**Background**

Scooters and small motorcycles need a small 12 V starter battery that the owner can change with hand tools. It rides in a shallow tray, is shaken, leaned over and hosed down, and often stands unused for weeks. We want a sealed lead-acid battery that leaves the factory filled and charged and is never topped up.

**Goals**

- 12 V nominal, and at least 3 Ah at the ten-hour rate.
- 50 A for the few seconds of a cold start.
- Recharged by the vehicle at 14.2 to 14.8 V.
- No acid escapes at any lean angle.
- Excess gas is released at 10 to 20 kPa. Air, flame and wash water are kept out.
- The closed case holds 40 kPa.
- Mass no more than 1.8 kg, filled.

**Constraints**

- It fits a DIN 50314 tray: 113 x 70 x 85 mm, within 2 mm each way, without cables.
- The vehicle's cables end in M5 ring lugs up to 10 mm across. The two terminals stand 91 mm apart along one long side. Seen from that side, positive is on the right. Each lug must bolt on from above or from the front.
- Lug bolts are tightened to 2.5 N·m, and terminals must survive 3.5 N·m. They also take a 150 N push from a slipping screwdriver and a 100 N sideways tug on the cable.
- The tray's hold-down strap presses on the top with 150 N.
- The battery must stand engine vibration throughout its life.
- Volume is 300,000 a year. This is a mid-priced wearing part: cost matters in every piece, but a leak or a failed start costs more than a slightly dearer part.

The designer's answer:

**What the brief demands**

Six lead-acid cells in series give about 12.7 V. The hard cases are 50 A through small metal sections, 40 kPa on flat plastic walls, and 2.5 N·m on terminals made of soft metal. I limit cranking current to 3 A/mm² in straps, links, posts and terminals.

**Holding acid and plates still**

1. **Acid soaked into a mat.** Free acid would run at a lean. Gel would stay put, but it raises resistance, which hurts a starter battery. A porous mat keeps the plates apart and, with the pores of the paste, is to hold the 170 mL dose. The squeezed mats have room for about 90 mL, so over half the paste must be pores; this must be measured.

2. **Six cells in a row.** Two rows of three would also fit the tray, but those cells would be about 35 x 31 mm. At my plate spacing each would need 13 to 15 narrow plates. One row gives cells of 16.7 x 63 mm with seven plates, 42 in all.

3. **Three positives between four negatives.** Plates are 58 x 52 mm. Six working faces carry 50 A / 181 cm² = 0.28 A/cm². Two positives would have four faces and 0.41 A/cm². Positives are 1.8 mm thick, so a cell holds 13.7 cm³ of positive paste, about 55 g. At 4.46 g/Ah that is 12.3 Ah in theory, and 3 Ah uses a quarter of it.

4. **Ribs that squeeze the stack.** Seven ribs on each wall stand 14.0 mm apart at the floor. The stack is 15.4 mm thick when free, so each 1 mm mat is pressed to 0.77 mm. Half a degree of mould draft opens the ribs to 14.9 mm at the plates' top, where mats between parallel plates would keep only 8% of squeeze. The negatives therefore grow from 1.0 to 1.23 mm toward the top, which keeps 23% throughout.

5. **Thicker end walls.** Gas pushes the end walls off their stacks. Taken as a strip 63 mm wide with fixed edges, a 2 mm wall bows 1.1 mm at 40 kPa, most of the stack's 1.4 mm of squeeze. At 2.8 mm it bows 0.4 mm, with 0.04 x 63² / (2 x 2.8²) = 10 MPa in the ABS.

**Getting 50 A out of six sealed cells**

6. **Links over the partitions.** Welding through the partitions would shorten the path, but it needs a punched hole and a hidden acid seal at each joint. I run uprights over the rim, fuse them in the open, and bury each link in epoxy in a lid pocket. The price is longer uprights. Every second stack is turned round, so opposite straps face each other.

7. **Sections.** The two inner negatives work on both faces, so each of their 7 x 0.6 mm tabs carries 16.7 / 4.2 = 4.0 A/mm². In lead that warms them by only about 2 °C a second. The post carries 2.8 where its fused top begins, the links 1.9, and the terminal's tail 1.6.

8. **Terminals apart from the posts.** A bolt straight into a 5 mm post would twist it at 16 x 2500 / (π x 5³) = 102 MPa, far beyond lead alloy. Each terminal is instead a hollow block with a tail 28 mm long, potted in a well in the lid. Over a lever of about 19 mm, two thirds of the tail, a top bolt's torque becomes about 130 N on the well's sides. Two rests take the downward push: 150 / (2 x 1.2 x 14) = 4.5 MPa on average.

9. **Loose nut in a pocket.** A rectangular M5 nut slides in from the battery's end and can be turned to face the top hole or the front one. The pocket stops it from spinning.

10. **Two seals round each post.** An O-ring squeezed by just under a quarter keeps wet resin out of the cell. The cured resin above it stops acid creep. Post and terminal are fused about 9 mm above the O-ring, away from its heat.

**Letting gas out and nothing in**

11. **Stretched rubber caps.** Each cell has a neck with an EPDM cap whose skirt lifts at an estimated 16 kPa. The cover stands 0.7 mm above the caps, so they can lift but not fly off.

12. **One guarded exit.** Gas passes staggered gaps in the baffles, then a porous plug, then a notch in the cover's edge. The cover presses the plug down by 0.4 mm, so no slit stays above it.

**Materials and making**

13. **Plastics.** Container, lid and cover are injection-moulded ABS: it glues well with epoxy, and 300,000 a year pays for the moulds. The lid has no undercuts, since its deck is open above and its front block is cored from below.

14. **Metals and paste.** A live battery needs lead-calcium-tin grids, lead-tin straps, PbSb6 terminals, lead-oxide paste and glass mat. The chosen shop stocks none of these. The parts list orders copper grids and brass CC754S castings, with tin on grids and terminals, plus mineral cast and felt. These parts serve only for a loose trial fit, since molten brass, at about 900 °C, would burn the felt and the ABS. They store no charge and must not be filled with acid. For every battery that is to be sold, the parts list must instead order the lead alloys, oxide paste and glass mat from a maker of battery parts, whose prices I have yet to obtain.

| Family | Process |
|---|---|
| Grids | punched from strip in a progressive die |
| Paste | spread through the grid, struck level, cured |
| Mats, labels | die-cut |
| Straps and posts | cast onto the tabs in open moulds |
| Terminals | die cast with side cores, one right and one left |
| Caps | compression moulded |
| O-rings, nuts, vent plug | bought |

**Order of assembly**

1. Paste the grids, fold a mat round each positive, and stack.
2. Cast the straps onto the tabs.
3. Push the six stacks down the rib ramps, alternately turned.
4. Lay a steel comb on the rim and fuse the five links.
5. Fill the upturned lid's grooves and pockets with epoxy, lower the container into it, and cure.
6. Fit O-rings and terminals, fuse the posts, and pour black and red resin.
7. Dose the acid through the necks and give the first charge.
8. Fit caps and plug, glue the cover, and add labels. The nuts are packed with the bolts, and the owner slides them in.

**Check against the brief**

- **12 V, 3 Ah:** missed with the listed materials, which give no voltage. With the lead materials the paste suffices on paper, but acid is tighter: 3 Ah uses 11 g of the 13 g in a cell's 28 mL at 1.28 g/mL. Its strength must be settled, then capacity tested.
- **50 A start:** missed with the listed materials, which store no charge. By their sections, straps, links, posts and terminals stay within 3 A/mm², while the inner negative tabs see 4.0. Cold cranking is to be tested in lead.
- **Charging at 14.2 to 14.8 V, no acid loss at a lean, weeks unused, no topping up:** missed with the listed materials, which take neither charge nor acid. All are to be tested in lead.
- **Release at 10 to 20 kPa:** estimated at 16 kPa; to be tested, as are air, flame and wash water.
- **40 kPa:** the end wall sees 10 MPa. The lid's lift of 252 N puts about 0.1 MPa on the outer glue line. The whole case is to be tested.
- **Tray size:** met, 113 x 70 x 85.2 mm over the labels.
- **Mass:** met, 1.57 kg of 1.8 kg with lead parts: 1.13 of metal and paste, 0.22 of acid, 0.22 of the rest.
- **Terminal places:** met, 91 mm apart with positive on the right.
- **Lugs from above or the front:** met from above, on a flat 10.5 mm wide. On the front, not met yet: a centred 10 mm lug clears the lid by only 0.1 mm, and the bolt's play of 0.3 mm can use that up. Lid and resin must drop by 0.5 mm there.
- **Change with hand tools:** met once the parts list has the two M5 bolts.
- **3.5 N·m:** to be tested. In hard lead the block should give at about 5 N·m.
- **150 N push, 100 N tug:** both to be tested. A push near the block's edge loads the rests unevenly, and the tug relies on the resin. Peak pressure and bond must be worked out first.
- **150 N strap:** the outer rim sees about 0.2 MPa. The cover is to be tested.
- **Vibration:** to be tested.
- **Cost:** not costed.

Trade-offs, some still open:

- In hard lead the nut beds in slightly, at 2500 N / 45 mm² = 56 MPa. This stays open: if creep loosens the bolt, the nut needs a broader face.
- A front bolt twists the tail across its narrow width, which loads the resin harder than a top bolt does, at 2500 / 7 = 360 N. Still open: the resin must be shown to bear it, or the tail keyed into the lid.
- Front bolts must be M5 x 10, as an M5 x 12 can touch the pocket's back wall. The parts list has no bolts yet and must add two.
- Two webs in the lid are nearly 4 mm thick and may show sink marks.
- The toolmaker cuts the casting dies larger by the shrinkage of lead, while the model keeps the finished sizes.

The gravest miss: the model still orders the trial-fit parts instead of the lead alloys, oxide paste and glass mat. A maker for these, and the prices, must be settled first.

design.py (build123d, millimetres) builds the pieces and their assembly, and ends with product, the parts list, where each made piece names the folder of its shop programs. Its other words: bodies: what moves as one, the first standing still; joins: how the copies of a body hold; joints: a tree, each at 0 in the pose drawn; loose: taken away before the rest moves; stops: copies that meet at the end of a range; order: each copy with the way it comes from, and how far; show: about six seconds of the product at work; set: formed after fitting; in_place: wound, tied or threaded where it sits; carries: the load of its use; yearly: how many are made in a year; spec: the ratings, loads, sizes and flows of such a product; tools: tool points with their payload; fills: oil, gas, sand, potting or vacuum in a vessel, not drawn.

FILE: design.py
"""12 V 3 Ah AGM starter battery: six lead-acid cells in an epoxy-sealed ABS case."""
from functools import cache
from math import radians, tan

from build123d import *


GRID_METAL = "copper"
CAST_METAL = "brass CC754S"
PASTE = "mineral cast"
LEAD_SKIN = "tin"
MAT = "felt"

LENGTH, WIDTH, HEIGHT = 113, 70, 85  # fits a DIN 50314 tray
WALL, ROOT_R, DRAFT, PLAY = 2, 0.5, 1, 0.1
FIT = 0.2  # a side, between the large mouldings

# Container
CELLS, PITCH, PARTITION = 6, 17.9, 1.2
RIM_Z, SHOULDER_Z, DEEP_DRAFT = 70.5, 62.5, 0.5
LEAD_IN = 0.3  # on rim, partitions and the mouths of the lid's grooves
END_WALL = 2.8  # keeps the end stacks squeezed under gas pressure
CELL_L, CELL_W, CELL_R = PITCH - PARTITION, 63, 1.5  # at the rim
CASE_L, CASE_W = CELLS * PITCH - PARTITION + 2 * WALL, CELL_W + 2 * WALL
CELL_X = [(i - (CELLS - 1) / 2) * PITCH for i in range(CELLS)]
PARTITION_X = [x + PITCH / 2 for x in CELL_X[:-1]]

# Plate stack: 13.7 cm3 of positive paste a cell, about 55 g, gives over 3 Ah at the ten-hour rate
POSITIVES, NEGATIVES = 3, 4  # in each cell
PLATE_W, PLATE_H, PLATE_R = 58, 52, 1.5
POS_T, NEG_T, POS_GRID_T, NEG_GRID_T = 1.8, 1, 1, 0.6  # at the foot
NEG_TAPER = DEEP_DRAFT / NEGATIVES  # on each face: 0.23 more paste at the top takes up the cell's draft
COLUMNS, ROWS, WIRE, FRAME, TOP_BAR, WINDOW_R = 6, 6, 1, 1.5, 2.5, 0.5
WINDOW_W = (PLATE_W - 2 * FRAME + WIRE) / COLUMNS - WIRE
WINDOW_H = (PLATE_H - FRAME - TOP_BAR + WIRE) / ROWS - WIRE
WINDOWS = {(i, j): ((i - (COLUMNS - 1) / 2) * (WINDOW_W + WIRE), FRAME + WINDOW_H / 2 + j * (WINDOW_H + WIRE))
           for i in range(COLUMNS) for j in range(ROWS)}
TAB_W, TAB_TOP, ROW_Y = 7, 60, 7  # tabs and straps lie in two rows
MAT_T, MAT_W, MAT_H = 1, 61, 53  # drawn free; the cell's ribs squeeze it by 23% from foot to top
NEG_Z, POS_Z = WALL, WALL + MAT_T  # the negatives stand on the floor, the positives in the folds of their mats
STACK = 14  # between the cell's ribs, at the floor
RIB_W, RIB_RAMP = 1.9, 3.5  # a rib behind each upright wire of the grid; its ramp leads the stack in
PLATE_PITCH = (STACK - NEG_T) / (2 * POSITIVES)
POS_AT, NEG_AT = range(1 - POSITIVES, POSITIVES, 2), range(1 - NEGATIVES, NEGATIVES, 2)  # places, from the stack's middle

# Straps, links and posts: 3 A/mm2 at most, at 50 A of cranking
STRAP_Z, STRAP_T, STRAP_W, CAST_DRAFT = 58, 4.2, 10, 2
STRAP_L = 16  # runs 0.8 past the outer tabs
UPRIGHT_X, UPRIGHT_T, LINK_W, LINK_T = 5, 4.2, 7.4, 3.6
LINK_Z = RIM_Z + 2  # a steel burning comb lies between the rim and the links while they are fused
POS_Y = [ROW_Y * (-1) ** i for i in range(CELLS)]  # every second stack is turned round
LINKS = list(zip(PARTITION_X, POS_Y))
POCKET_L, POCKET_W, POCKET_TOP = 14, 9.4, 77  # resin pocket round a link
POST_D, POST_Y, POST_TOP, POST_TIP = 5, -6, 78, 1
CORD, GLAND_D, GLAND_Z, GLAND_H = 1.5, 7.4, 64.3, 1.9  # squeezes an O-ring 5 x 1.5 by 23%
POST_HOLE, POST_MOUTH = 5.4, 7  # the mouth catches a post that is 2 off; the hole centres it in its O-ring
CUP_D = 11  # leads the O-ring in; resin then pots 2.8 of the post above it

# Lid
SKIRT_Z, BEVEL_Z, SHELF_Z = 63, 71, 73  # the shelf clears a lug 10 across on a terminal's front
LIP_T = 1  # walls of the epoxy grooves, level with those of the link pockets
LID_R, SHELF_R, BEVEL, EDGE_R = 2.5, 1, 2.5, 0.7
DECK_X, DECK_BACK, DECK_FRONT = 54.6, 33, -13
BLOCK_LEFT, BLOCK_RIGHT, BLOCK_FRONT = -11.8, 34.2, -32.8
KERB_LEFT, KERB_Y, KERB_W = -26.5, -31.1, 2.5
KERB_H = 2
PLUS_X, MINUS_X, SIGN_D, SIGN_L, SIGN_W, SIGN_DEPTH = 24.4, -30.2, 8.4, 6.2, 1.6, 0.6
NECK_Y, NECK_D, NECK_BORE, NECK_TOP, NECK_SLOT = 20, 8, 5, 81.3, 1.2
CAP_WALL, CAP_TOP, CAP_SKIRT, CAP_GRIP = 0.9, 1.5, 4, 0.25  # 40 Shore A: the skirt lifts at about 16 kPa
BAFFLE_T, GALLERY_Y, GAS_Y, GAS_W, GAS_H = 1.2, 1.5, 26, 4, 3
LEDGE = 1  # under the cover's edge, all round the gas gallery
ARRESTER_X, ARRESTER_D, ARRESTER_H = 47.7, 6, 4  # all gas leaves through it; it stops flame and wash water
SOCKET_D, SOCKET_BORE = 8.8, 5  # round and under the flame arrester
ARRESTER_CRUSH = 0.4  # the cover presses the plug so far onto its narrow seat, and no slit stays above it

# Valve cover and labels
COVER_X, COVER_BACK, COVER_FRONT, EAR_X, EAR_FRONT = 52.3, 30.4, -11.3, 39.3, -12.8
VENT_Y, VENT_W, VENT_DEPTH = 9.5, 3, 1.5
COVER_T, APRON_T, APRON_GAP, LABEL_T = 1.5, 1.2, 0.5, 0.1
WARNING, WARNING_AT = (94.5, 41, 1.5), (-4.6, 9.4)
BARCODE, BARCODE_AT = (40.7, 35.4, 0.5), (-32.7, 7.1)
SEAT_Z = HEIGHT - COVER_T

# Terminals, a right and a left one: the bolts take 2 to 2.5 N m; in hard lead the cage gives at about 5
TERMINAL_X, TERMINAL_Y, TERMINAL_L, TERMINAL_W = 45.5, -24.4, 12.6, 12.4
BOLT_D, BOLT_HOLE = 5, 5.5  # ISO 273 clearance for the M5 bolt of a cable lug, from above or from the front
TERMINAL_TOP, TERMINAL_WALL, NUT_ROOM = 84.7, 3, 7.2  # an M5 x 12 with lug and washer stays off the floor
NUT_WINDOW = 5.7  # narrower than the nut
NUT_Z = TERMINAL_TOP - TERMINAL_WALL - NUT_ROOM / 2
NUT = (10.5, 6.6, 5)  # bolts M5 x 10 with spring washers go on with the cable lugs
TAIL_Z, TAIL_T, TAIL_W = 69, 3, 10.4  # the tail takes the bolt's torque and runs back to the post
BUSH_Y = POST_Y - TERMINAL_Y  # post and bush are fused at their tops, 9 and more above the O-ring
TAIL_FRONT, TAIL_BACK = -4.5, BUSH_Y + TAIL_W / 2  # from the terminal's middle
TAIL_L, TAIL_Y = TAIL_BACK - TAIL_FRONT, (TAIL_BACK + TAIL_FRONT) / 2
BASIN_L, BASIN_FRONT, BASIN_BACK = 14.4, -7, 11  # from the terminal's middle
BASIN_H, WELL_GAP, REST_L, REST_PITCH = 1.3, 1, 14, 8  # the tail lies on two rests, and resin runs round and under it
WELL_Z = TAIL_Z - WELL_GAP


def block(length, width, radius, z0, z1, x=0, y=0, taper=DRAFT, tip=0):
    """A block with round corners, of this size at z0, that narrows toward z1 and may be rounded there."""
    with BuildPart() as part:
        with BuildSketch():
            RectangleRounded(length, width, radius)
        extrude(amount=abs(z1 - z0))
        draft(part.faces().filter_by(Plane.XY, reverse=True), Plane.XY, taper)
        if tip:
            fillet(part.edges().group_by(Axis.Z)[-1], tip)
    return Location((x, y, z0), (0 if z1 > z0 else 180, 0, 0)) * part.part


def pin(d, z0, z1, x=0, y=0, taper=DRAFT):
    """A round pin, d across at z0, that narrows toward z1."""
    with BuildPart() as part:
        Cone(d / 2, d / 2 - abs(z1 - z0) * tan(radians(taper)), abs(z1 - z0), align=(Align.CENTER, Align.CENTER, Align.MIN))
    return Location((x, y, z0), (0 if z1 > z0 else 180, 0, 0)) * part.part


def cell_room():
    """One cell. Ribs press the stack, and leave room beside it for the straps' ends and for the acid to run down."""
    knee_x, knee_z = STACK / 2 + PLATE_H * tan(radians(DEEP_DRAFT)), NEG_Z + PLATE_H
    with BuildPart() as ribs:
        with GridLocations(0, WINDOW_W + WIRE, 1, COLUMNS + 1):
            add(block(PITCH, RIB_W, 0.6, WALL, knee_z + RIB_RAMP, taper=DEEP_DRAFT))
        with BuildSketch(Plane.XZ):
            Polygon((0, WALL), (STACK / 2, WALL), (knee_x, knee_z), (CELL_L / 2, knee_z + RIB_RAMP), (0, RIM_Z), align=None)
            mirror(about=Plane.YZ)
        extrude(amount=CELL_W, both=True, mode=Mode.SUBTRACT)
    with BuildPart() as part:
        add(block(CELL_L, CELL_W, CELL_R, RIM_Z, WALL, taper=DEEP_DRAFT, tip=ROOT_R))
        add(ribs.part, mode=Mode.SUBTRACT)
    return part.part


@cache
def make_container():
    with BuildPart() as part:
        add(block(CASE_L + 2 * (END_WALL - WALL), CASE_W, CELL_R + WALL, SHOULDER_Z, 0, taper=DEEP_DRAFT, tip=WALL))
        add(block(CASE_L, CASE_W, CELL_R + WALL, SHOULDER_Z, RIM_Z, taper=DEEP_DRAFT))
        with Locations([(x, 0) for x in CELL_X]):
            add(cell_room(), mode=Mode.SUBTRACT)
        chamfer(part.edges().group_by(Axis.Z)[-1], LEAD_IN)
    return part.part


def cover_outline(play=0, ears=0):
    x, back, front, ear_x, ear_y = COVER_X + play, COVER_BACK + play, COVER_FRONT - play, EAR_X - play, EAR_FRONT - ears
    with BuildSketch() as outline:
        Polygon((x, ear_y), (x, back), (-x, back), (-x, ear_y), (-ear_x, ear_y), (-ear_x, front), (ear_x, front), (ear_x, ear_y),
                align=None)
        fillet(outline.vertices().group_by(Axis.Y)[-1], 1 + play)
    return outline.sketch


@cache
def well():
    """The room for a terminal and its resin: a shallow basin, a socket with two rests for the tail, and a cup round the post."""
    with BuildPart() as part:
        add(block(TAIL_W + 2 * WELL_GAP, TAIL_L + 2 * WELL_GAP, 2, SHELF_Z, WELL_Z, y=TAIL_Y))
        add(block(BASIN_L, BASIN_BACK - BASIN_FRONT, 2, SHELF_Z, SHELF_Z - BASIN_H, y=(BASIN_BACK + BASIN_FRONT) / 2))
        add(pin(CUP_D, WELL_Z, GLAND_Z + GLAND_H, y=BUSH_Y, taper=45))
        with GridLocations(REST_PITCH, 0, 2, 1):
            add(block(BAFFLE_T, REST_L, 0.4, WELL_Z, TAIL_Z, y=TAIL_FRONT + REST_L / 2), mode=Mode.SUBTRACT)
    return part.part


def post_hole():
    with BuildPart() as part:
        add(pin(POST_HOLE, SKIRT_Z, GLAND_Z, y=BUSH_Y))
        add(pin(POST_MOUTH, SKIRT_Z, GLAND_Z, y=BUSH_Y, taper=45))
    return part.part


def link_pocket():
    return block(POCKET_L, POCKET_W, 1, SKIRT_Z, POCKET_TOP, taper=DEEP_DRAFT, tip=ROOT_R)


def lid_underside():
    """The room under the lid: epoxy grooves, link pockets and each cell's gas space."""
    roof_z = SHELF_Z - WALL
    room_l, room_w = CELL_L - 2 * (FIT + LIP_T), CELL_W - 2 * (FIT + LIP_T)
    core_front, core_back = -room_w / 2, DECK_FRONT - FIT
    with BuildPart() as rooms:
        with Locations([(x, 0) for x in CELL_X]):
            add(block(room_l, room_w, 0.8, SKIRT_Z, roof_z, taper=DEEP_DRAFT))
        for x in CELL_X:  # the front block is cored out cell by cell
            left, right = max(x - room_l / 2, BLOCK_LEFT + WALL), min(x + room_l / 2, BLOCK_RIGHT - WALL)
            if left < right:
                add(block(right - left, core_back - core_front, 0.8, SKIRT_Z, HEIGHT - WALL, (left + right) / 2, (core_back + core_front) / 2,
                          taper=DEEP_DRAFT, tip=ROOT_R))
        with GridLocations(2 * CELL_X[-1], 0, 2, 1):  # floors of the wells, lower round the posts
            front, back = -CELL_W / 2, TERMINAL_Y + TAIL_BACK + WELL_GAP + BAFFLE_T
            add(block(PITCH, back - front, 0.5, roof_z, WELL_Z - WALL, y=(back + front) / 2), mode=Mode.SUBTRACT)
        with GridLocations(2 * TERMINAL_X, 0, 2, 1):
            add(pin(CUP_D, WELL_Z - WALL, SKIRT_Z, y=POST_Y, taper=15), mode=Mode.SUBTRACT)
        with Locations(LINKS):
            add(block(POCKET_L + 2 * BAFFLE_T, POCKET_W + 2 * BAFFLE_T, 2, roof_z, SKIRT_Z), mode=Mode.SUBTRACT)
    with BuildPart() as part:
        mouth = FIT + LEAD_IN
        add(block(CASE_L + 2 * FIT, CASE_W + 2 * FIT, CELL_R + WALL + FIT, SKIRT_Z, RIM_Z, taper=DEEP_DRAFT))
        add(block(CASE_L + 2 * mouth, CASE_W + 2 * mouth, CELL_R + WALL + mouth, SKIRT_Z, SKIRT_Z + LIP_T, taper=30))
        with Locations([(x, 0) for x in CELL_X]):  # a lip with a rounded edge enters each cell
            add(block(CELL_L - 2 * FIT, CELL_W - 2 * FIT, CELL_R, RIM_Z, SKIRT_Z, taper=DEEP_DRAFT, tip=LEAD_IN + PLAY), mode=Mode.SUBTRACT)
        add(rooms.part)
        with Locations(LINKS):
            add(link_pocket())
    return part.part


def gallery():
    """The cover's recess and the rooms under it: a chamber for each valve, and a bay over each post."""
    front, back = COVER_FRONT + LEDGE, COVER_BACK - LEDGE
    bay_front = DECK_FRONT - WALL
    with BuildPart() as part:
        add(block(2 * (COVER_X - LEDGE), back - front, 1, SEAT_Z, SHELF_Z, y=(back + front) / 2, taper=DEEP_DRAFT))
        with GridLocations(COVER_X + EAR_X, 0, 2, 1):
            add(block(COVER_X - EAR_X + 2 * FIT, GALLERY_Y - bay_front, 0.3, HEIGHT, SHELF_Z, y=(GALLERY_Y + bay_front) / 2, taper=DEEP_DRAFT))
        add(block(2 * DECK_X, BAFFLE_T, 0.3, SHELF_Z, SEAT_Z, y=GALLERY_Y, taper=DEEP_DRAFT), mode=Mode.SUBTRACT)
        for i, x in enumerate(PARTITION_X):  # baffles with staggered gaps for the gas
            add(block(BAFFLE_T, WIDTH, 0.3, SHELF_Z, SEAT_Z, x, taper=DEEP_DRAFT), mode=Mode.SUBTRACT)
            add(block(GAS_W, GAS_W, 0.3, SEAT_Z, SEAT_Z - GAS_H, x, VENT_Y if i % 2 else GAS_Y))
        with Locations(LINKS):  # hoods over the link pockets
            add(block(POCKET_L + 2 * BAFFLE_T, POCKET_W + 2 * BAFFLE_T, 2, SHELF_Z, POCKET_TOP + BAFFLE_T), mode=Mode.SUBTRACT)
        with Locations([(x, NECK_Y) for x in CELL_X]):
            add(pin(NECK_D, SHELF_Z, NECK_TOP, taper=DEEP_DRAFT), mode=Mode.SUBTRACT)
        chamfer(part.edges().filter_by(GeomType.CIRCLE).filter_by_position(Axis.Z, NECK_TOP - PLAY, NECK_TOP + PLAY), 0.4)
        with Locations([(x, NECK_Y) for x in CELL_X]):  # slots let the gas reach the cap's skirt
            add(block(NECK_D + WALL, NECK_SLOT, 0.3, SEAT_Z, NECK_TOP - NECK_SLOT))
        with Locations((ARRESTER_X, VENT_Y)):  # the flame arrester's socket bars the channel to the notch
            add(pin(SOCKET_D, SHELF_Z, SEAT_Z, taper=DEEP_DRAFT), mode=Mode.SUBTRACT)
            add(pin(ARRESTER_D - PLAY, SEAT_Z, SEAT_Z - ARRESTER_H + ARRESTER_CRUSH, taper=DEEP_DRAFT))
            add(pin(SOCKET_BORE, SEAT_Z, SHELF_Z, taper=DEEP_DRAFT))
            add(block(2 * (COVER_X - ARRESTER_X), VENT_W, 0.2, SEAT_Z, SEAT_Z - GAS_H))
        with BuildSketch(Plane.XY.offset(HEIGHT)):
            add(cover_outline(FIT, WALL))
        extrude(amount=-COVER_T, taper=DEEP_DRAFT)
    return part.part


def make_lid():
    with BuildPart() as kerb:
        with BuildSketch(Plane.XY.offset(SHELF_Z)):
            with Locations(((KERB_LEFT + BLOCK_LEFT + KERB_W) / 2, KERB_Y)):
                SlotOverall(BLOCK_LEFT + KERB_W - KERB_LEFT, KERB_W)
        extrude(amount=KERB_H, taper=DRAFT)
        fillet(kerb.edges().group_by(Axis.Z)[-1], EDGE_R)
    with BuildPart() as part:
        with BuildSketch(Plane.XY.offset(BEVEL_Z)) as deck:  # rear deck and front block
            Polygon((DECK_X, DECK_FRONT), (DECK_X, DECK_BACK), (-DECK_X, DECK_BACK), (-DECK_X, DECK_FRONT),
                    (BLOCK_LEFT, DECK_FRONT), (BLOCK_LEFT, BLOCK_FRONT), (BLOCK_RIGHT, BLOCK_FRONT), (BLOCK_RIGHT, DECK_FRONT), align=None)
            front, _, back = deck.vertices().group_by(Axis.Y)
            fillet(front + back, LID_R)
            fillet(deck.vertices().filter_by_position(Axis.Y, DECK_FRONT, DECK_FRONT), 1.6)
        extrude(amount=HEIGHT - BEVEL_Z, taper=DRAFT)
        fillet(part.edges().group_by(Axis.Z)[-1], EDGE_R)
        skirt = block(LENGTH, WIDTH, LID_R, SKIRT_Z, BEVEL_Z, taper=DEEP_DRAFT)
        with BuildSketch(Plane.XY.offset(SHELF_Z), mode=Mode.PRIVATE) as shelf:
            RectangleRounded(LENGTH - 2 * BEVEL, WIDTH - 2 * BEVEL, SHELF_R)
        add(skirt)
        loft([skirt.faces().sort_by(Axis.Z)[-1], shelf.sketch.face()], ruled=True)
        add(kerb.part)
        add(gallery(), mode=Mode.SUBTRACT)
        add(lid_underside(), mode=Mode.SUBTRACT)
        with Locations([(x, NECK_Y) for x in CELL_X]):
            add([pin(NECK_BORE, z, NECK_TOP - NECK_SLOT) for z in (RIM_Z, SEAT_Z)], mode=Mode.SUBTRACT)
        with Locations((-TERMINAL_X, TERMINAL_Y), (TERMINAL_X, TERMINAL_Y)):
            add(well(), mode=Mode.SUBTRACT)
            add(pin(GLAND_D, GLAND_Z + GLAND_H, GLAND_Z, y=BUSH_Y, taper=DEEP_DRAFT), mode=Mode.SUBTRACT)
            add(post_hole(), mode=Mode.SUBTRACT)
        for x, z, bars in ((PLUS_X, HEIGHT, (0, 90)), (MINUS_X, SHELF_Z, (0,))):  # polarity signs stand in sunk discs
            add(pin(SIGN_D, z, z - SIGN_DEPTH, x, TERMINAL_Y, taper=20), mode=Mode.SUBTRACT)
            with Locations([Location((x, TERMINAL_Y, z), angle) for angle in bars]):
                add(block(SIGN_L, SIGN_W, 0.4, -SIGN_DEPTH, 0, taper=20))
    return part.part


def make_valve_cover():
    with BuildPart() as part:
        with BuildSketch():
            add(cover_outline())
            with Locations((COVER_X, VENT_Y)):
                RectangleRounded(2 * VENT_DEPTH, VENT_W, 0.2, mode=Mode.SUBTRACT)
        extrude(amount=-COVER_T)
        with GridLocations(COVER_X + EAR_X, 0, 2, 1):  # aprons screen the deck's openings above the wells
            add(block(COVER_X - EAR_X - PLAY, APRON_T, 0.3, -COVER_T, SHELF_Z + APRON_GAP - HEIGHT,
                      y=(EAR_FRONT + COVER_FRONT) / 2, taper=DEEP_DRAFT))
    return part.part


def make_valve_cap():
    bore = NECK_D / 2 - CAP_GRIP  # drawn free: the neck stretches it
    with BuildPart() as part:
        with BuildSketch(Plane.XZ) as section:
            Polygon((0, 0), (bore, 0), (bore, -CAP_SKIRT), (bore + CAP_WALL, -CAP_SKIRT), (bore + CAP_WALL, CAP_TOP), (0, CAP_TOP), align=None)
            fillet(section.vertices().group_by(Axis.Y)[-1].sort_by(Axis.X)[-1], 0.8)
            chamfer(section.vertices().group_by(Axis.Y)[0].sort_by(Axis.X)[0], 0.4)
        revolve(axis=Axis.Z)
    return part.part


@cache
def grid(thickness, foot_z):
    with BuildPart() as part:
        with BuildSketch() as outline:
            RectangleRounded(PLATE_W, PLATE_H, PLATE_R, align=(Align.CENTER, Align.MIN))
            with Locations((ROW_Y, PLATE_H)):
                Rectangle(TAB_W, 2 * (TAB_TOP - foot_z - PLATE_H))
            fillet(outline.vertices().filter_by_position(Axis.X, ROW_Y - TAB_W, ROW_Y + TAB_W), WINDOW_R)
            with Locations(*WINDOWS.values()):
                RectangleRounded(WINDOW_W, WINDOW_H, WINDOW_R, mode=Mode.SUBTRACT)
        extrude(amount=thickness / 2, both=True)
    return part.part


def paste(thickness, taper, its_grid):
    """Fills the windows and covers both faces; the tab stays bare."""
    with BuildPart() as part:
        with BuildSketch():
            RectangleRounded(PLATE_W, PLATE_H, PLATE_R, align=(Align.CENTER, Align.MIN))
        extrude(amount=thickness, both=True)
        for side, keep in ((1, Keep.BOTTOM), (-1, Keep.TOP)):
            split(bisect_by=Plane.XY.offset(side * thickness / 2).rotated((side * taper, 0, 0)), keep=keep)
        add(its_grid, mode=Mode.SUBTRACT)
    return part.part


def make_positive_grid():
    return grid(POS_GRID_T, POS_Z)


def make_negative_grid():
    return grid(NEG_GRID_T, NEG_Z)


def make_positive_paste():
    return paste(POS_T, 0, make_positive_grid())


def make_negative_paste():
    return paste(NEG_T, NEG_TAPER, make_negative_grid())


def make_separator():
    with BuildPart() as part:
        with BuildSketch(Plane.YZ):
            with Locations((MAT_H, 0)):
                SlotCenterToCenter(2 * MAT_H, POS_T + 2 * MAT_T)
                SlotCenterToCenter(2 * MAT_H, POS_T, mode=Mode.SUBTRACT)
            split(bisect_by=Plane.YZ.offset(MAT_H), keep=Keep.BOTTOM)
        extrude(amount=MAT_W / 2, both=True)
    return part.part


def plate_place(at, z):
    """Where a plate stands in its cell, its tab toward +y. The faces on both sides of each mat are parallel."""
    return Location((at * PLATE_PITCH, 0, z), (0, at * NEG_TAPER, 0)) * Plane.YZ.location


def grids_under_strap(positive):
    places, z, piece = (POS_AT, POS_Z, make_positive_grid()) if positive else (NEG_AT, NEG_Z, make_negative_grid())
    return [Pos(0, -ROW_Y, -STRAP_Z) * plate_place(at, z) * piece for at in places]


def strap_bar():
    return block(STRAP_L, STRAP_W, 0.6, 0, STRAP_T, taper=CAST_DRAFT)


def upright_strap(top):
    """A strap as it is cast, with a straight upright near its +x end."""
    with BuildPart() as part:
        add(strap_bar())
        add(block(UPRIGHT_T, LINK_W, 0.6, STRAP_T, top, UPRIGHT_X))
    return part.part


@cache
def link_strap():
    """The upright's top is melted down in the burning comb, and meets its neighbour over the partition."""
    with BuildPart() as part:
        add(upright_strap(LINK_Z - STRAP_Z))
        with Locations((PITCH / 2, 0, LINK_Z - STRAP_Z)):
            Box((PITCH + UPRIGHT_T) / 2 - UPRIGHT_X, LINK_W, LINK_T, align=(Align.MAX, Align.CENTER, Align.MIN))
    return part.part


def post_strap(side):
    with BuildPart() as part:
        add(strap_bar())
        add(pin(POST_D + 2 * PLAY, STRAP_T, POST_TOP - STRAP_Z, TERMINAL_X - CELL_X[-1], side * (POST_Y + ROW_Y)))
        chamfer(part.edges().group_by(Axis.Z)[-1], POST_TIP)  # leads into the lid and the O-ring
    return part.part


def cast_on(strap, positive):
    with BuildPart() as part:
        add(strap)
        add(grids_under_strap(positive), mode=Mode.SUBTRACT)
    return part.part


def make_positive_strap():
    return cast_on(link_strap(), positive=True)


def make_negative_strap():
    return cast_on(link_strap(), positive=False)


def make_positive_post_strap():
    return cast_on(post_strap(1), positive=True)


def make_negative_post_strap():
    return cast_on(post_strap(-1), positive=False)


def nut_core(side):
    """The nut's pocket opens toward the battery's end. At the far end, the rim of a window stops the nut under the bolt holes."""
    with BuildPart() as part:
        add(block(NUT_ROOM, NUT_ROOM, 0.3, TERMINAL_L / 2, -NUT[0] / 2 - PLAY))
        add(block(NUT_WINDOW, NUT_WINDOW, 1, -NUT[0] / 2, -TERMINAL_L / 2))
    return Location((0, 0, NUT_Z - TAIL_Z), (0, 90 * side, 0)) * part.part


def front_hole():
    return Location((0, 0, NUT_Z - TAIL_Z), (90, 0, 0)) * pin(BOLT_HOLE + 2 * PLAY, TERMINAL_W / 2, 0, taper=CAST_DRAFT)


@cache
def terminal_body():
    with BuildPart() as part:
        add(block(TERMINAL_L, TERMINAL_W, 1.4, TAIL_T, TERMINAL_TOP - TAIL_Z, tip=EDGE_R))
        add(block(TAIL_W, TAIL_L, 2, TAIL_T, 0, y=TAIL_Y, taper=CAST_DRAFT))
        add(pin(TAIL_W - PLAY, TAIL_T, POST_TOP - TAIL_Z, y=BUSH_Y))
    return part.part


def bush_bore():
    return pin(POST_D + PLAY, 0, POST_TOP - TAIL_Z, y=BUSH_Y)


def terminal(side):
    with BuildPart() as part:
        add(terminal_body())
        add(pin(BOLT_HOLE + 2 * PLAY, TERMINAL_TOP - TAIL_Z, NUT_Z - TAIL_Z, taper=CAST_DRAFT), mode=Mode.SUBTRACT)
        add([nut_core(side), front_hole(), bush_bore()], mode=Mode.SUBTRACT)
    return part.part


def make_positive_terminal():
    return terminal(1)


def make_negative_terminal():
    return terminal(-1)


def make_terminal_resin():
    with BuildPart() as part:
        add(Pos(0, 0, -TAIL_Z) * well())
        add(terminal_body(), mode=Mode.SUBTRACT)
        add(Pos(CELL_X[-1] - TERMINAL_X, -ROW_Y - TERMINAL_Y, STRAP_Z - TAIL_Z) * post_strap(1), mode=Mode.SUBTRACT)
    return part.part


def make_link_resin():
    x, y = LINKS[0]
    with BuildPart() as part:
        add(link_pocket())
        add(Pos(-x, -y) * make_container(), mode=Mode.SUBTRACT)
        with PolarLocations(0, 2):
            add(Pos(-PITCH / 2, 0, STRAP_Z) * link_strap(), mode=Mode.SUBTRACT)
    return part.part.transformed(offset=(0, 0, -SKIRT_Z))


def label(length, width, radius):
    with BuildPart() as part:
        with BuildSketch():
            RectangleRounded(length, width, radius)
        extrude(amount=LABEL_T)
    return part.part


def make_warning_label():
    return label(*WARNING)


def make_barcode_label():
    return label(*BARCODE)


def make_post_o_ring():
    with BuildPart() as part:
        Torus((POST_D + CORD) / 2, CORD / 2)
    return part.part


def make_flame_arrester():
    with BuildPart() as part:
        Cylinder(ARRESTER_D / 2, ARRESTER_H, align=(Align.CENTER, Align.CENTER, Align.MAX))
    return part.part


def make_terminal_nut():
    with BuildPart() as part:
        Box(*NUT, align=(Align.CENTER, Align.CENTER, Align.MIN))
        chamfer(part.edges().filter_by(Axis.Z), LEAD_IN)
        Hole(BOLT_D / 2)
    return part.part


if __name__ == "__main__":
    positives = [Pos(x, 0) * Rot(Z=180 * i) * plate_place(at * (-1) ** i, POS_Z) for i, x in enumerate(CELL_X) for at in POS_AT]
    negatives = [Pos(x, 0) * Rot(Z=180 * i) * plate_place(at * (-1) ** i, NEG_Z) for i, x in enumerate(CELL_X, 1) for at in NEG_AT]
    pos_straps = [Location((x, y, STRAP_Z)) for x, y in zip(CELL_X, POS_Y)]
    neg_straps = [Location((x, -y, STRAP_Z), (0, 0, 180)) for x, y in zip(CELL_X, POS_Y)]
    poles = (-TERMINAL_X, TERMINAL_X)
    pos_grid, neg_grid, pos_paste, neg_paste = make_positive_grid(), make_negative_grid(), make_positive_paste(), make_negative_paste()
    separator, pos_strap, neg_strap, link_resin = make_separator(), make_positive_strap(), make_negative_strap(), make_link_resin()
    resin, o_ring, nut, cap = make_terminal_resin(), make_post_o_ring(), make_terminal_nut(), make_valve_cap()
    assembly = Compound(children=[
        Location() * make_container(),  # Container-1
        *[place * pos_grid for place in positives],  # Positive grid
        *[place * pos_paste for place in positives],  # Positive paste
        *[place * Pos(0, POS_T / 2) * separator for place in positives],  # Separator
        *[place * neg_grid for place in negatives],  # Negative grid
        *[place * neg_paste for place in negatives],  # Negative paste
        *[place * pos_strap for place in pos_straps[:-1]],  # Positive strap
        *[place * neg_strap for place in neg_straps[1:]],  # Negative strap
        pos_straps[-1] * make_positive_post_strap(),  # Positive post strap-1
        neg_straps[0] * make_negative_post_strap(),  # Negative post strap-1
        *[Location((x, y, SKIRT_Z)) * link_resin for x, y in LINKS],  # Link resin
        Location() * make_lid(),  # Lid-1
        *[Location((x, POST_Y, GLAND_Z + CORD / 2)) * o_ring for x in poles],  # Post O-ring
        Location((-TERMINAL_X, TERMINAL_Y, TAIL_Z)) * make_negative_terminal(),  # Negative terminal-1
        Location((TERMINAL_X, TERMINAL_Y, TAIL_Z)) * make_positive_terminal(),  # Positive terminal-1
        Location((-TERMINAL_X, TERMINAL_Y, TAIL_Z)) * resin,  # Black resin-1
        Location((TERMINAL_X, TERMINAL_Y, TAIL_Z)) * resin,  # Red resin-1
        Location((ARRESTER_X, VENT_Y, SEAT_Z)) * make_flame_arrester(),  # Flame arrester-1
        *[Location((x, NECK_Y, NECK_TOP)) * cap for x in CELL_X],  # Valve cap
        Location((0, 0, HEIGHT)) * make_valve_cover(),  # Valve cover-1
        Location((*WARNING_AT, HEIGHT)) * make_warning_label(),  # Warning label-1
        Location((*BARCODE_AT, HEIGHT + LABEL_T)) * make_barcode_label(),  # Barcode label-1
        *[Location((x, TERMINAL_Y, NUT_Z - NUT_ROOM / 2 + 2 * PLAY)) * nut for x in poles],  # Terminal nut
    ])

LEAD_GREY = f"#8b8b8d {LEAD_SKIN}"
UP, DOWN, RIGHT, LEFT = [0, 0, 1], [0, 0, -1], [1, 0, 0], [-1, 0, 0]
STRAPS = {"Positive": [f"Positive strap-{n}" for n in range(1, CELLS)] + ["Positive post strap-1"],
          "Negative": ["Negative post strap-1"] + [f"Negative strap-{n}" for n in range(1, CELLS)]}


def copies(name, count):
    return [f"{name}-{n + 1}" for n in range(count)]


def plates(cell):
    """Polarity and number of a cell's plates, from left to right."""
    return [("Positive", cell * POSITIVES + k // 2 + 1) if k % 2 else ("Negative", cell * NEGATIVES + k // 2 + 1)
            for k in range(POSITIVES + NEGATIVES)]


def cell_order(cell):
    """Paste the grids, wrap the positives, stack them, cast on the straps, and push the stack into its cell."""
    pasting = [{"group": f"{sign} plate {n}",
                "steps": [{"put": [f"{sign} grid-{n}"]}, {"put": [f"{sign} paste-{n}"], "in_place": "poured"}]
                + ([{"put": [f"Separator-{n}"], "from": DOWN, "travel": 60}] if sign == "Positive" else [])}
               for sign, n in plates(cell)]
    stacking = [{"put": [f"@{sign} plate {n}"], "from": RIGHT, "travel": 20} for sign, n in plates(cell)]
    casting = {"put": [straps[cell] for straps in STRAPS.values()], "from": UP, "travel": 10}
    return [*pasting, {"group": f"stack {cell + 1}", "steps": [*stacking, casting]},
            {"put": [f"@stack {cell + 1}"], "from": UP, "travel": 75}]


product = {
    "name": "12 V 3 Ah AGM powersports battery",
    "yearly": 300000,
    "pieces": {
        "Container": {"folder": "container", "material": "ABS", "finish": "#1c1c1d plastic"},
        "Lid": {"folder": "lid", "material": "ABS", "finish": "#1c1c1d plastic"},
        "Valve cover": {"folder": "valve_cover", "material": "ABS", "finish": "#1c1c1d plastic"},
        "Valve cap": {"folder": "valve_cap", "material": "rubber EPDM", "finish": "black rubber"},
        "Positive grid": {"folder": "positive_grid", "material": GRID_METAL, "finish": LEAD_GREY},
        "Negative grid": {"folder": "negative_grid", "material": GRID_METAL, "finish": LEAD_GREY},
        "Positive paste": {"folder": "positive_paste", "material": PASTE, "finish": "#4a3226 plastic"},
        "Negative paste": {"folder": "negative_paste", "material": PASTE, "finish": "#77797c plastic"},
        "Separator": {"folder": "separator", "material": MAT, "finish": "white felt"},
        "Positive strap": {"folder": "positive_strap", "material": CAST_METAL, "set": True},
        "Negative strap": {"folder": "negative_strap", "material": CAST_METAL, "set": True},
        "Positive post strap": {"folder": "positive_post_strap", "material": CAST_METAL},
        "Negative post strap": {"folder": "negative_post_strap", "material": CAST_METAL},
        "Positive terminal": {"folder": "positive_terminal", "material": CAST_METAL, "finish": LEAD_GREY},
        "Negative terminal": {"folder": "negative_terminal", "material": CAST_METAL, "finish": LEAD_GREY},
        "Link resin": {"folder": "link_resin", "material": "cast epoxy", "finish": "#b9853c plastic"},
        "Black resin": {"folder": "terminal_resin", "material": "cast epoxy", "finish": "#0b0b0b plastic"},
        "Red resin": {"folder": "terminal_resin", "material": "cast epoxy", "finish": "#9c1512 plastic"},
        "Warning label": {"folder": "warning_label", "material": "polyester film", "finish": "#17110f plastic"},
        "Barcode label": {"folder": "barcode_label", "material": "polyester film", "finish": "white plastic"},
        "Post O-ring": {"bought": f"ORING {POST_D}x{CORD}", "material": "rubber EPDM"},
        "Flame arrester": {"bought": "porous polyethylene vent plug 6 x 4, 50 um", "material": "HDPE", "finish": "white plastic", "grams": 0.07},
        "Terminal nut": {"bought": "rectangular battery nut M5, 10.5 x 6.6 x 5", "material": "steel", "finish": "zinc steel", "grams": 2,
                         "threads": [{"male": False, "d": BOLT_D, "pitch": 0.8, "from": [0, 0, 0], "to": [0, 0, NUT[2]]}]},
    },
    "bodies": {"battery": ["Container-1"], "negative nut": ["Terminal nut-1"], "positive nut": ["Terminal nut-2"]},
    "joins": [
        *[[f"{sign} paste-{n}", f"{sign} grid-{n}", "glue"] for cell in range(CELLS) for sign, n in plates(cell)],  # cured on, with no adhesive
        *[[STRAPS[sign][cell], f"{sign} grid-{n}", "overmould"] for cell in range(CELLS) for sign, n in plates(cell)],  # cast on and fused
        *[[f"Positive strap-{n}", f"Negative strap-{n}", "solder"] for n in range(1, CELLS)],  # lead burning, from above in the comb
        *[[resin, case, "glue"] for resin in copies("Link resin", CELLS - 1) for case in ("Lid-1", "Container-1")],
        ["Lid-1", "Container-1", "glue"],  # 2 mL of epoxy fill the grooves and are not drawn
        *[[f"{sign} terminal-1", f"{sign} post strap-1", "solder"] for sign in STRAPS],  # lead burning, 3 deep from the top
        *[[f"{colour} resin-1", other, "glue"] for colour, sign in (("Black", "Negative"), ("Red", "Positive"))
          for other in ("Lid-1", f"{sign} terminal-1", f"{sign} post strap-1")],
        *[[cap, "Lid-1", "press"] for cap in copies("Valve cap", CELLS)],  # stretched on; gas lifts the skirt
        ["Flame arrester-1", "Lid-1", "press"],
        ["Valve cover-1", "Lid-1", "glue"],  # an unbroken line on ledge and baffles; the gas gaps and the notch stay open
        ["Warning label-1", "Valve cover-1", "glue"], ["Barcode label-1", "Warning label-1", "glue"],
    ],
    "joints": [{"name": name, "type": "slide", "on": "battery", "moves": name, "at": [way[0] * TERMINAL_X, TERMINAL_Y, NUT_Z],
                "axis": way, "range": [-PLAY, 20], "loose": True} for name, way in (("negative nut", LEFT), ("positive nut", RIGHT))],
    "stops": [{"joint": "negative nut", "at": -PLAY, "between": ["Terminal nut-1", "Negative terminal-1"]},
              {"joint": "positive nut", "at": -PLAY, "between": ["Terminal nut-2", "Positive terminal-1"]}],
    "order": [
        {"put": ["Container-1"]},
        *[step for cell in range(CELLS) for step in cell_order(cell)],
        {"group": "wet lid", "steps": [{"put": ["Lid-1"]},  # upturned; epoxy is dosed into its grooves and pockets
                                       {"put": copies("Link resin", CELLS - 1), "in_place": "poured"}]},
        {"put": ["@wet lid"], "from": UP, "travel": 25},  # the links are fused; the upturned container is lowered into the wet epoxy
        {"put": copies("Post O-ring", 2), "from": UP, "travel": 20},
        {"put": ["Negative terminal-1", "Positive terminal-1"], "from": UP, "travel": 20},
        {"put": ["Black resin-1", "Red resin-1"], "in_place": "poured"},
        {"put": copies("Valve cap", CELLS), "from": UP, "travel": 15},  # after the acid and the first charge
        {"put": ["Flame arrester-1"], "from": UP, "travel": 10},
        {"put": ["Valve cover-1"], "from": UP, "travel": 15},
        {"put": ["Warning label-1"], "from": UP, "travel": 5},
        {"put": ["Barcode label-1"], "from": UP, "travel": 5},
        {"put": ["Terminal nut-1"], "from": LEFT, "travel": 20},  # the nuts are packed with the bolts, and the rider slides them in
        {"put": ["Terminal nut-2"], "from": RIGHT, "travel": 20},
    ],
    "show": [{"move": {"positive nut": 15, "negative nut": 15}, "seconds": 2},
             {"move": {"positive nut": 0}, "seconds": 2}, {"move": {"negative nut": 0}, "seconds": 2}],
    "carries": [{"on": ["Lid-1"], "newtons": 150}],  # the tray's hold-down strap
    "fills": [{"in": "Container-1", "of": "electrolyte", "litres": 0.17}],  # six doses of sulphuric acid, in the pores of mats and paste
    "spec": {"size": [LENGTH, WIDTH, HEIGHT], "grams": 1600, "volts": 12, "amps": 50, "ka": 0.36,
             "mates": [["Negative terminal-1", "lug M5"], ["Positive terminal-1", "lug M5"]],  # plain holes for the bolts of ring lugs
             "swap": {"pull": UP, "grip": "Lid-1", "live": False, "tools": True},  # ignition off; the terminals stay at 12 V
             "loads": [{"in": "Container-1", "bar": 0.41}, {"on": "Positive terminal-1", "newtons": 150, "way": DOWN},  # gas, a screwdriver
                       {"on": "Negative terminal-1", "newtons": 100, "way": LEFT}]},  # a tug on the cable
}
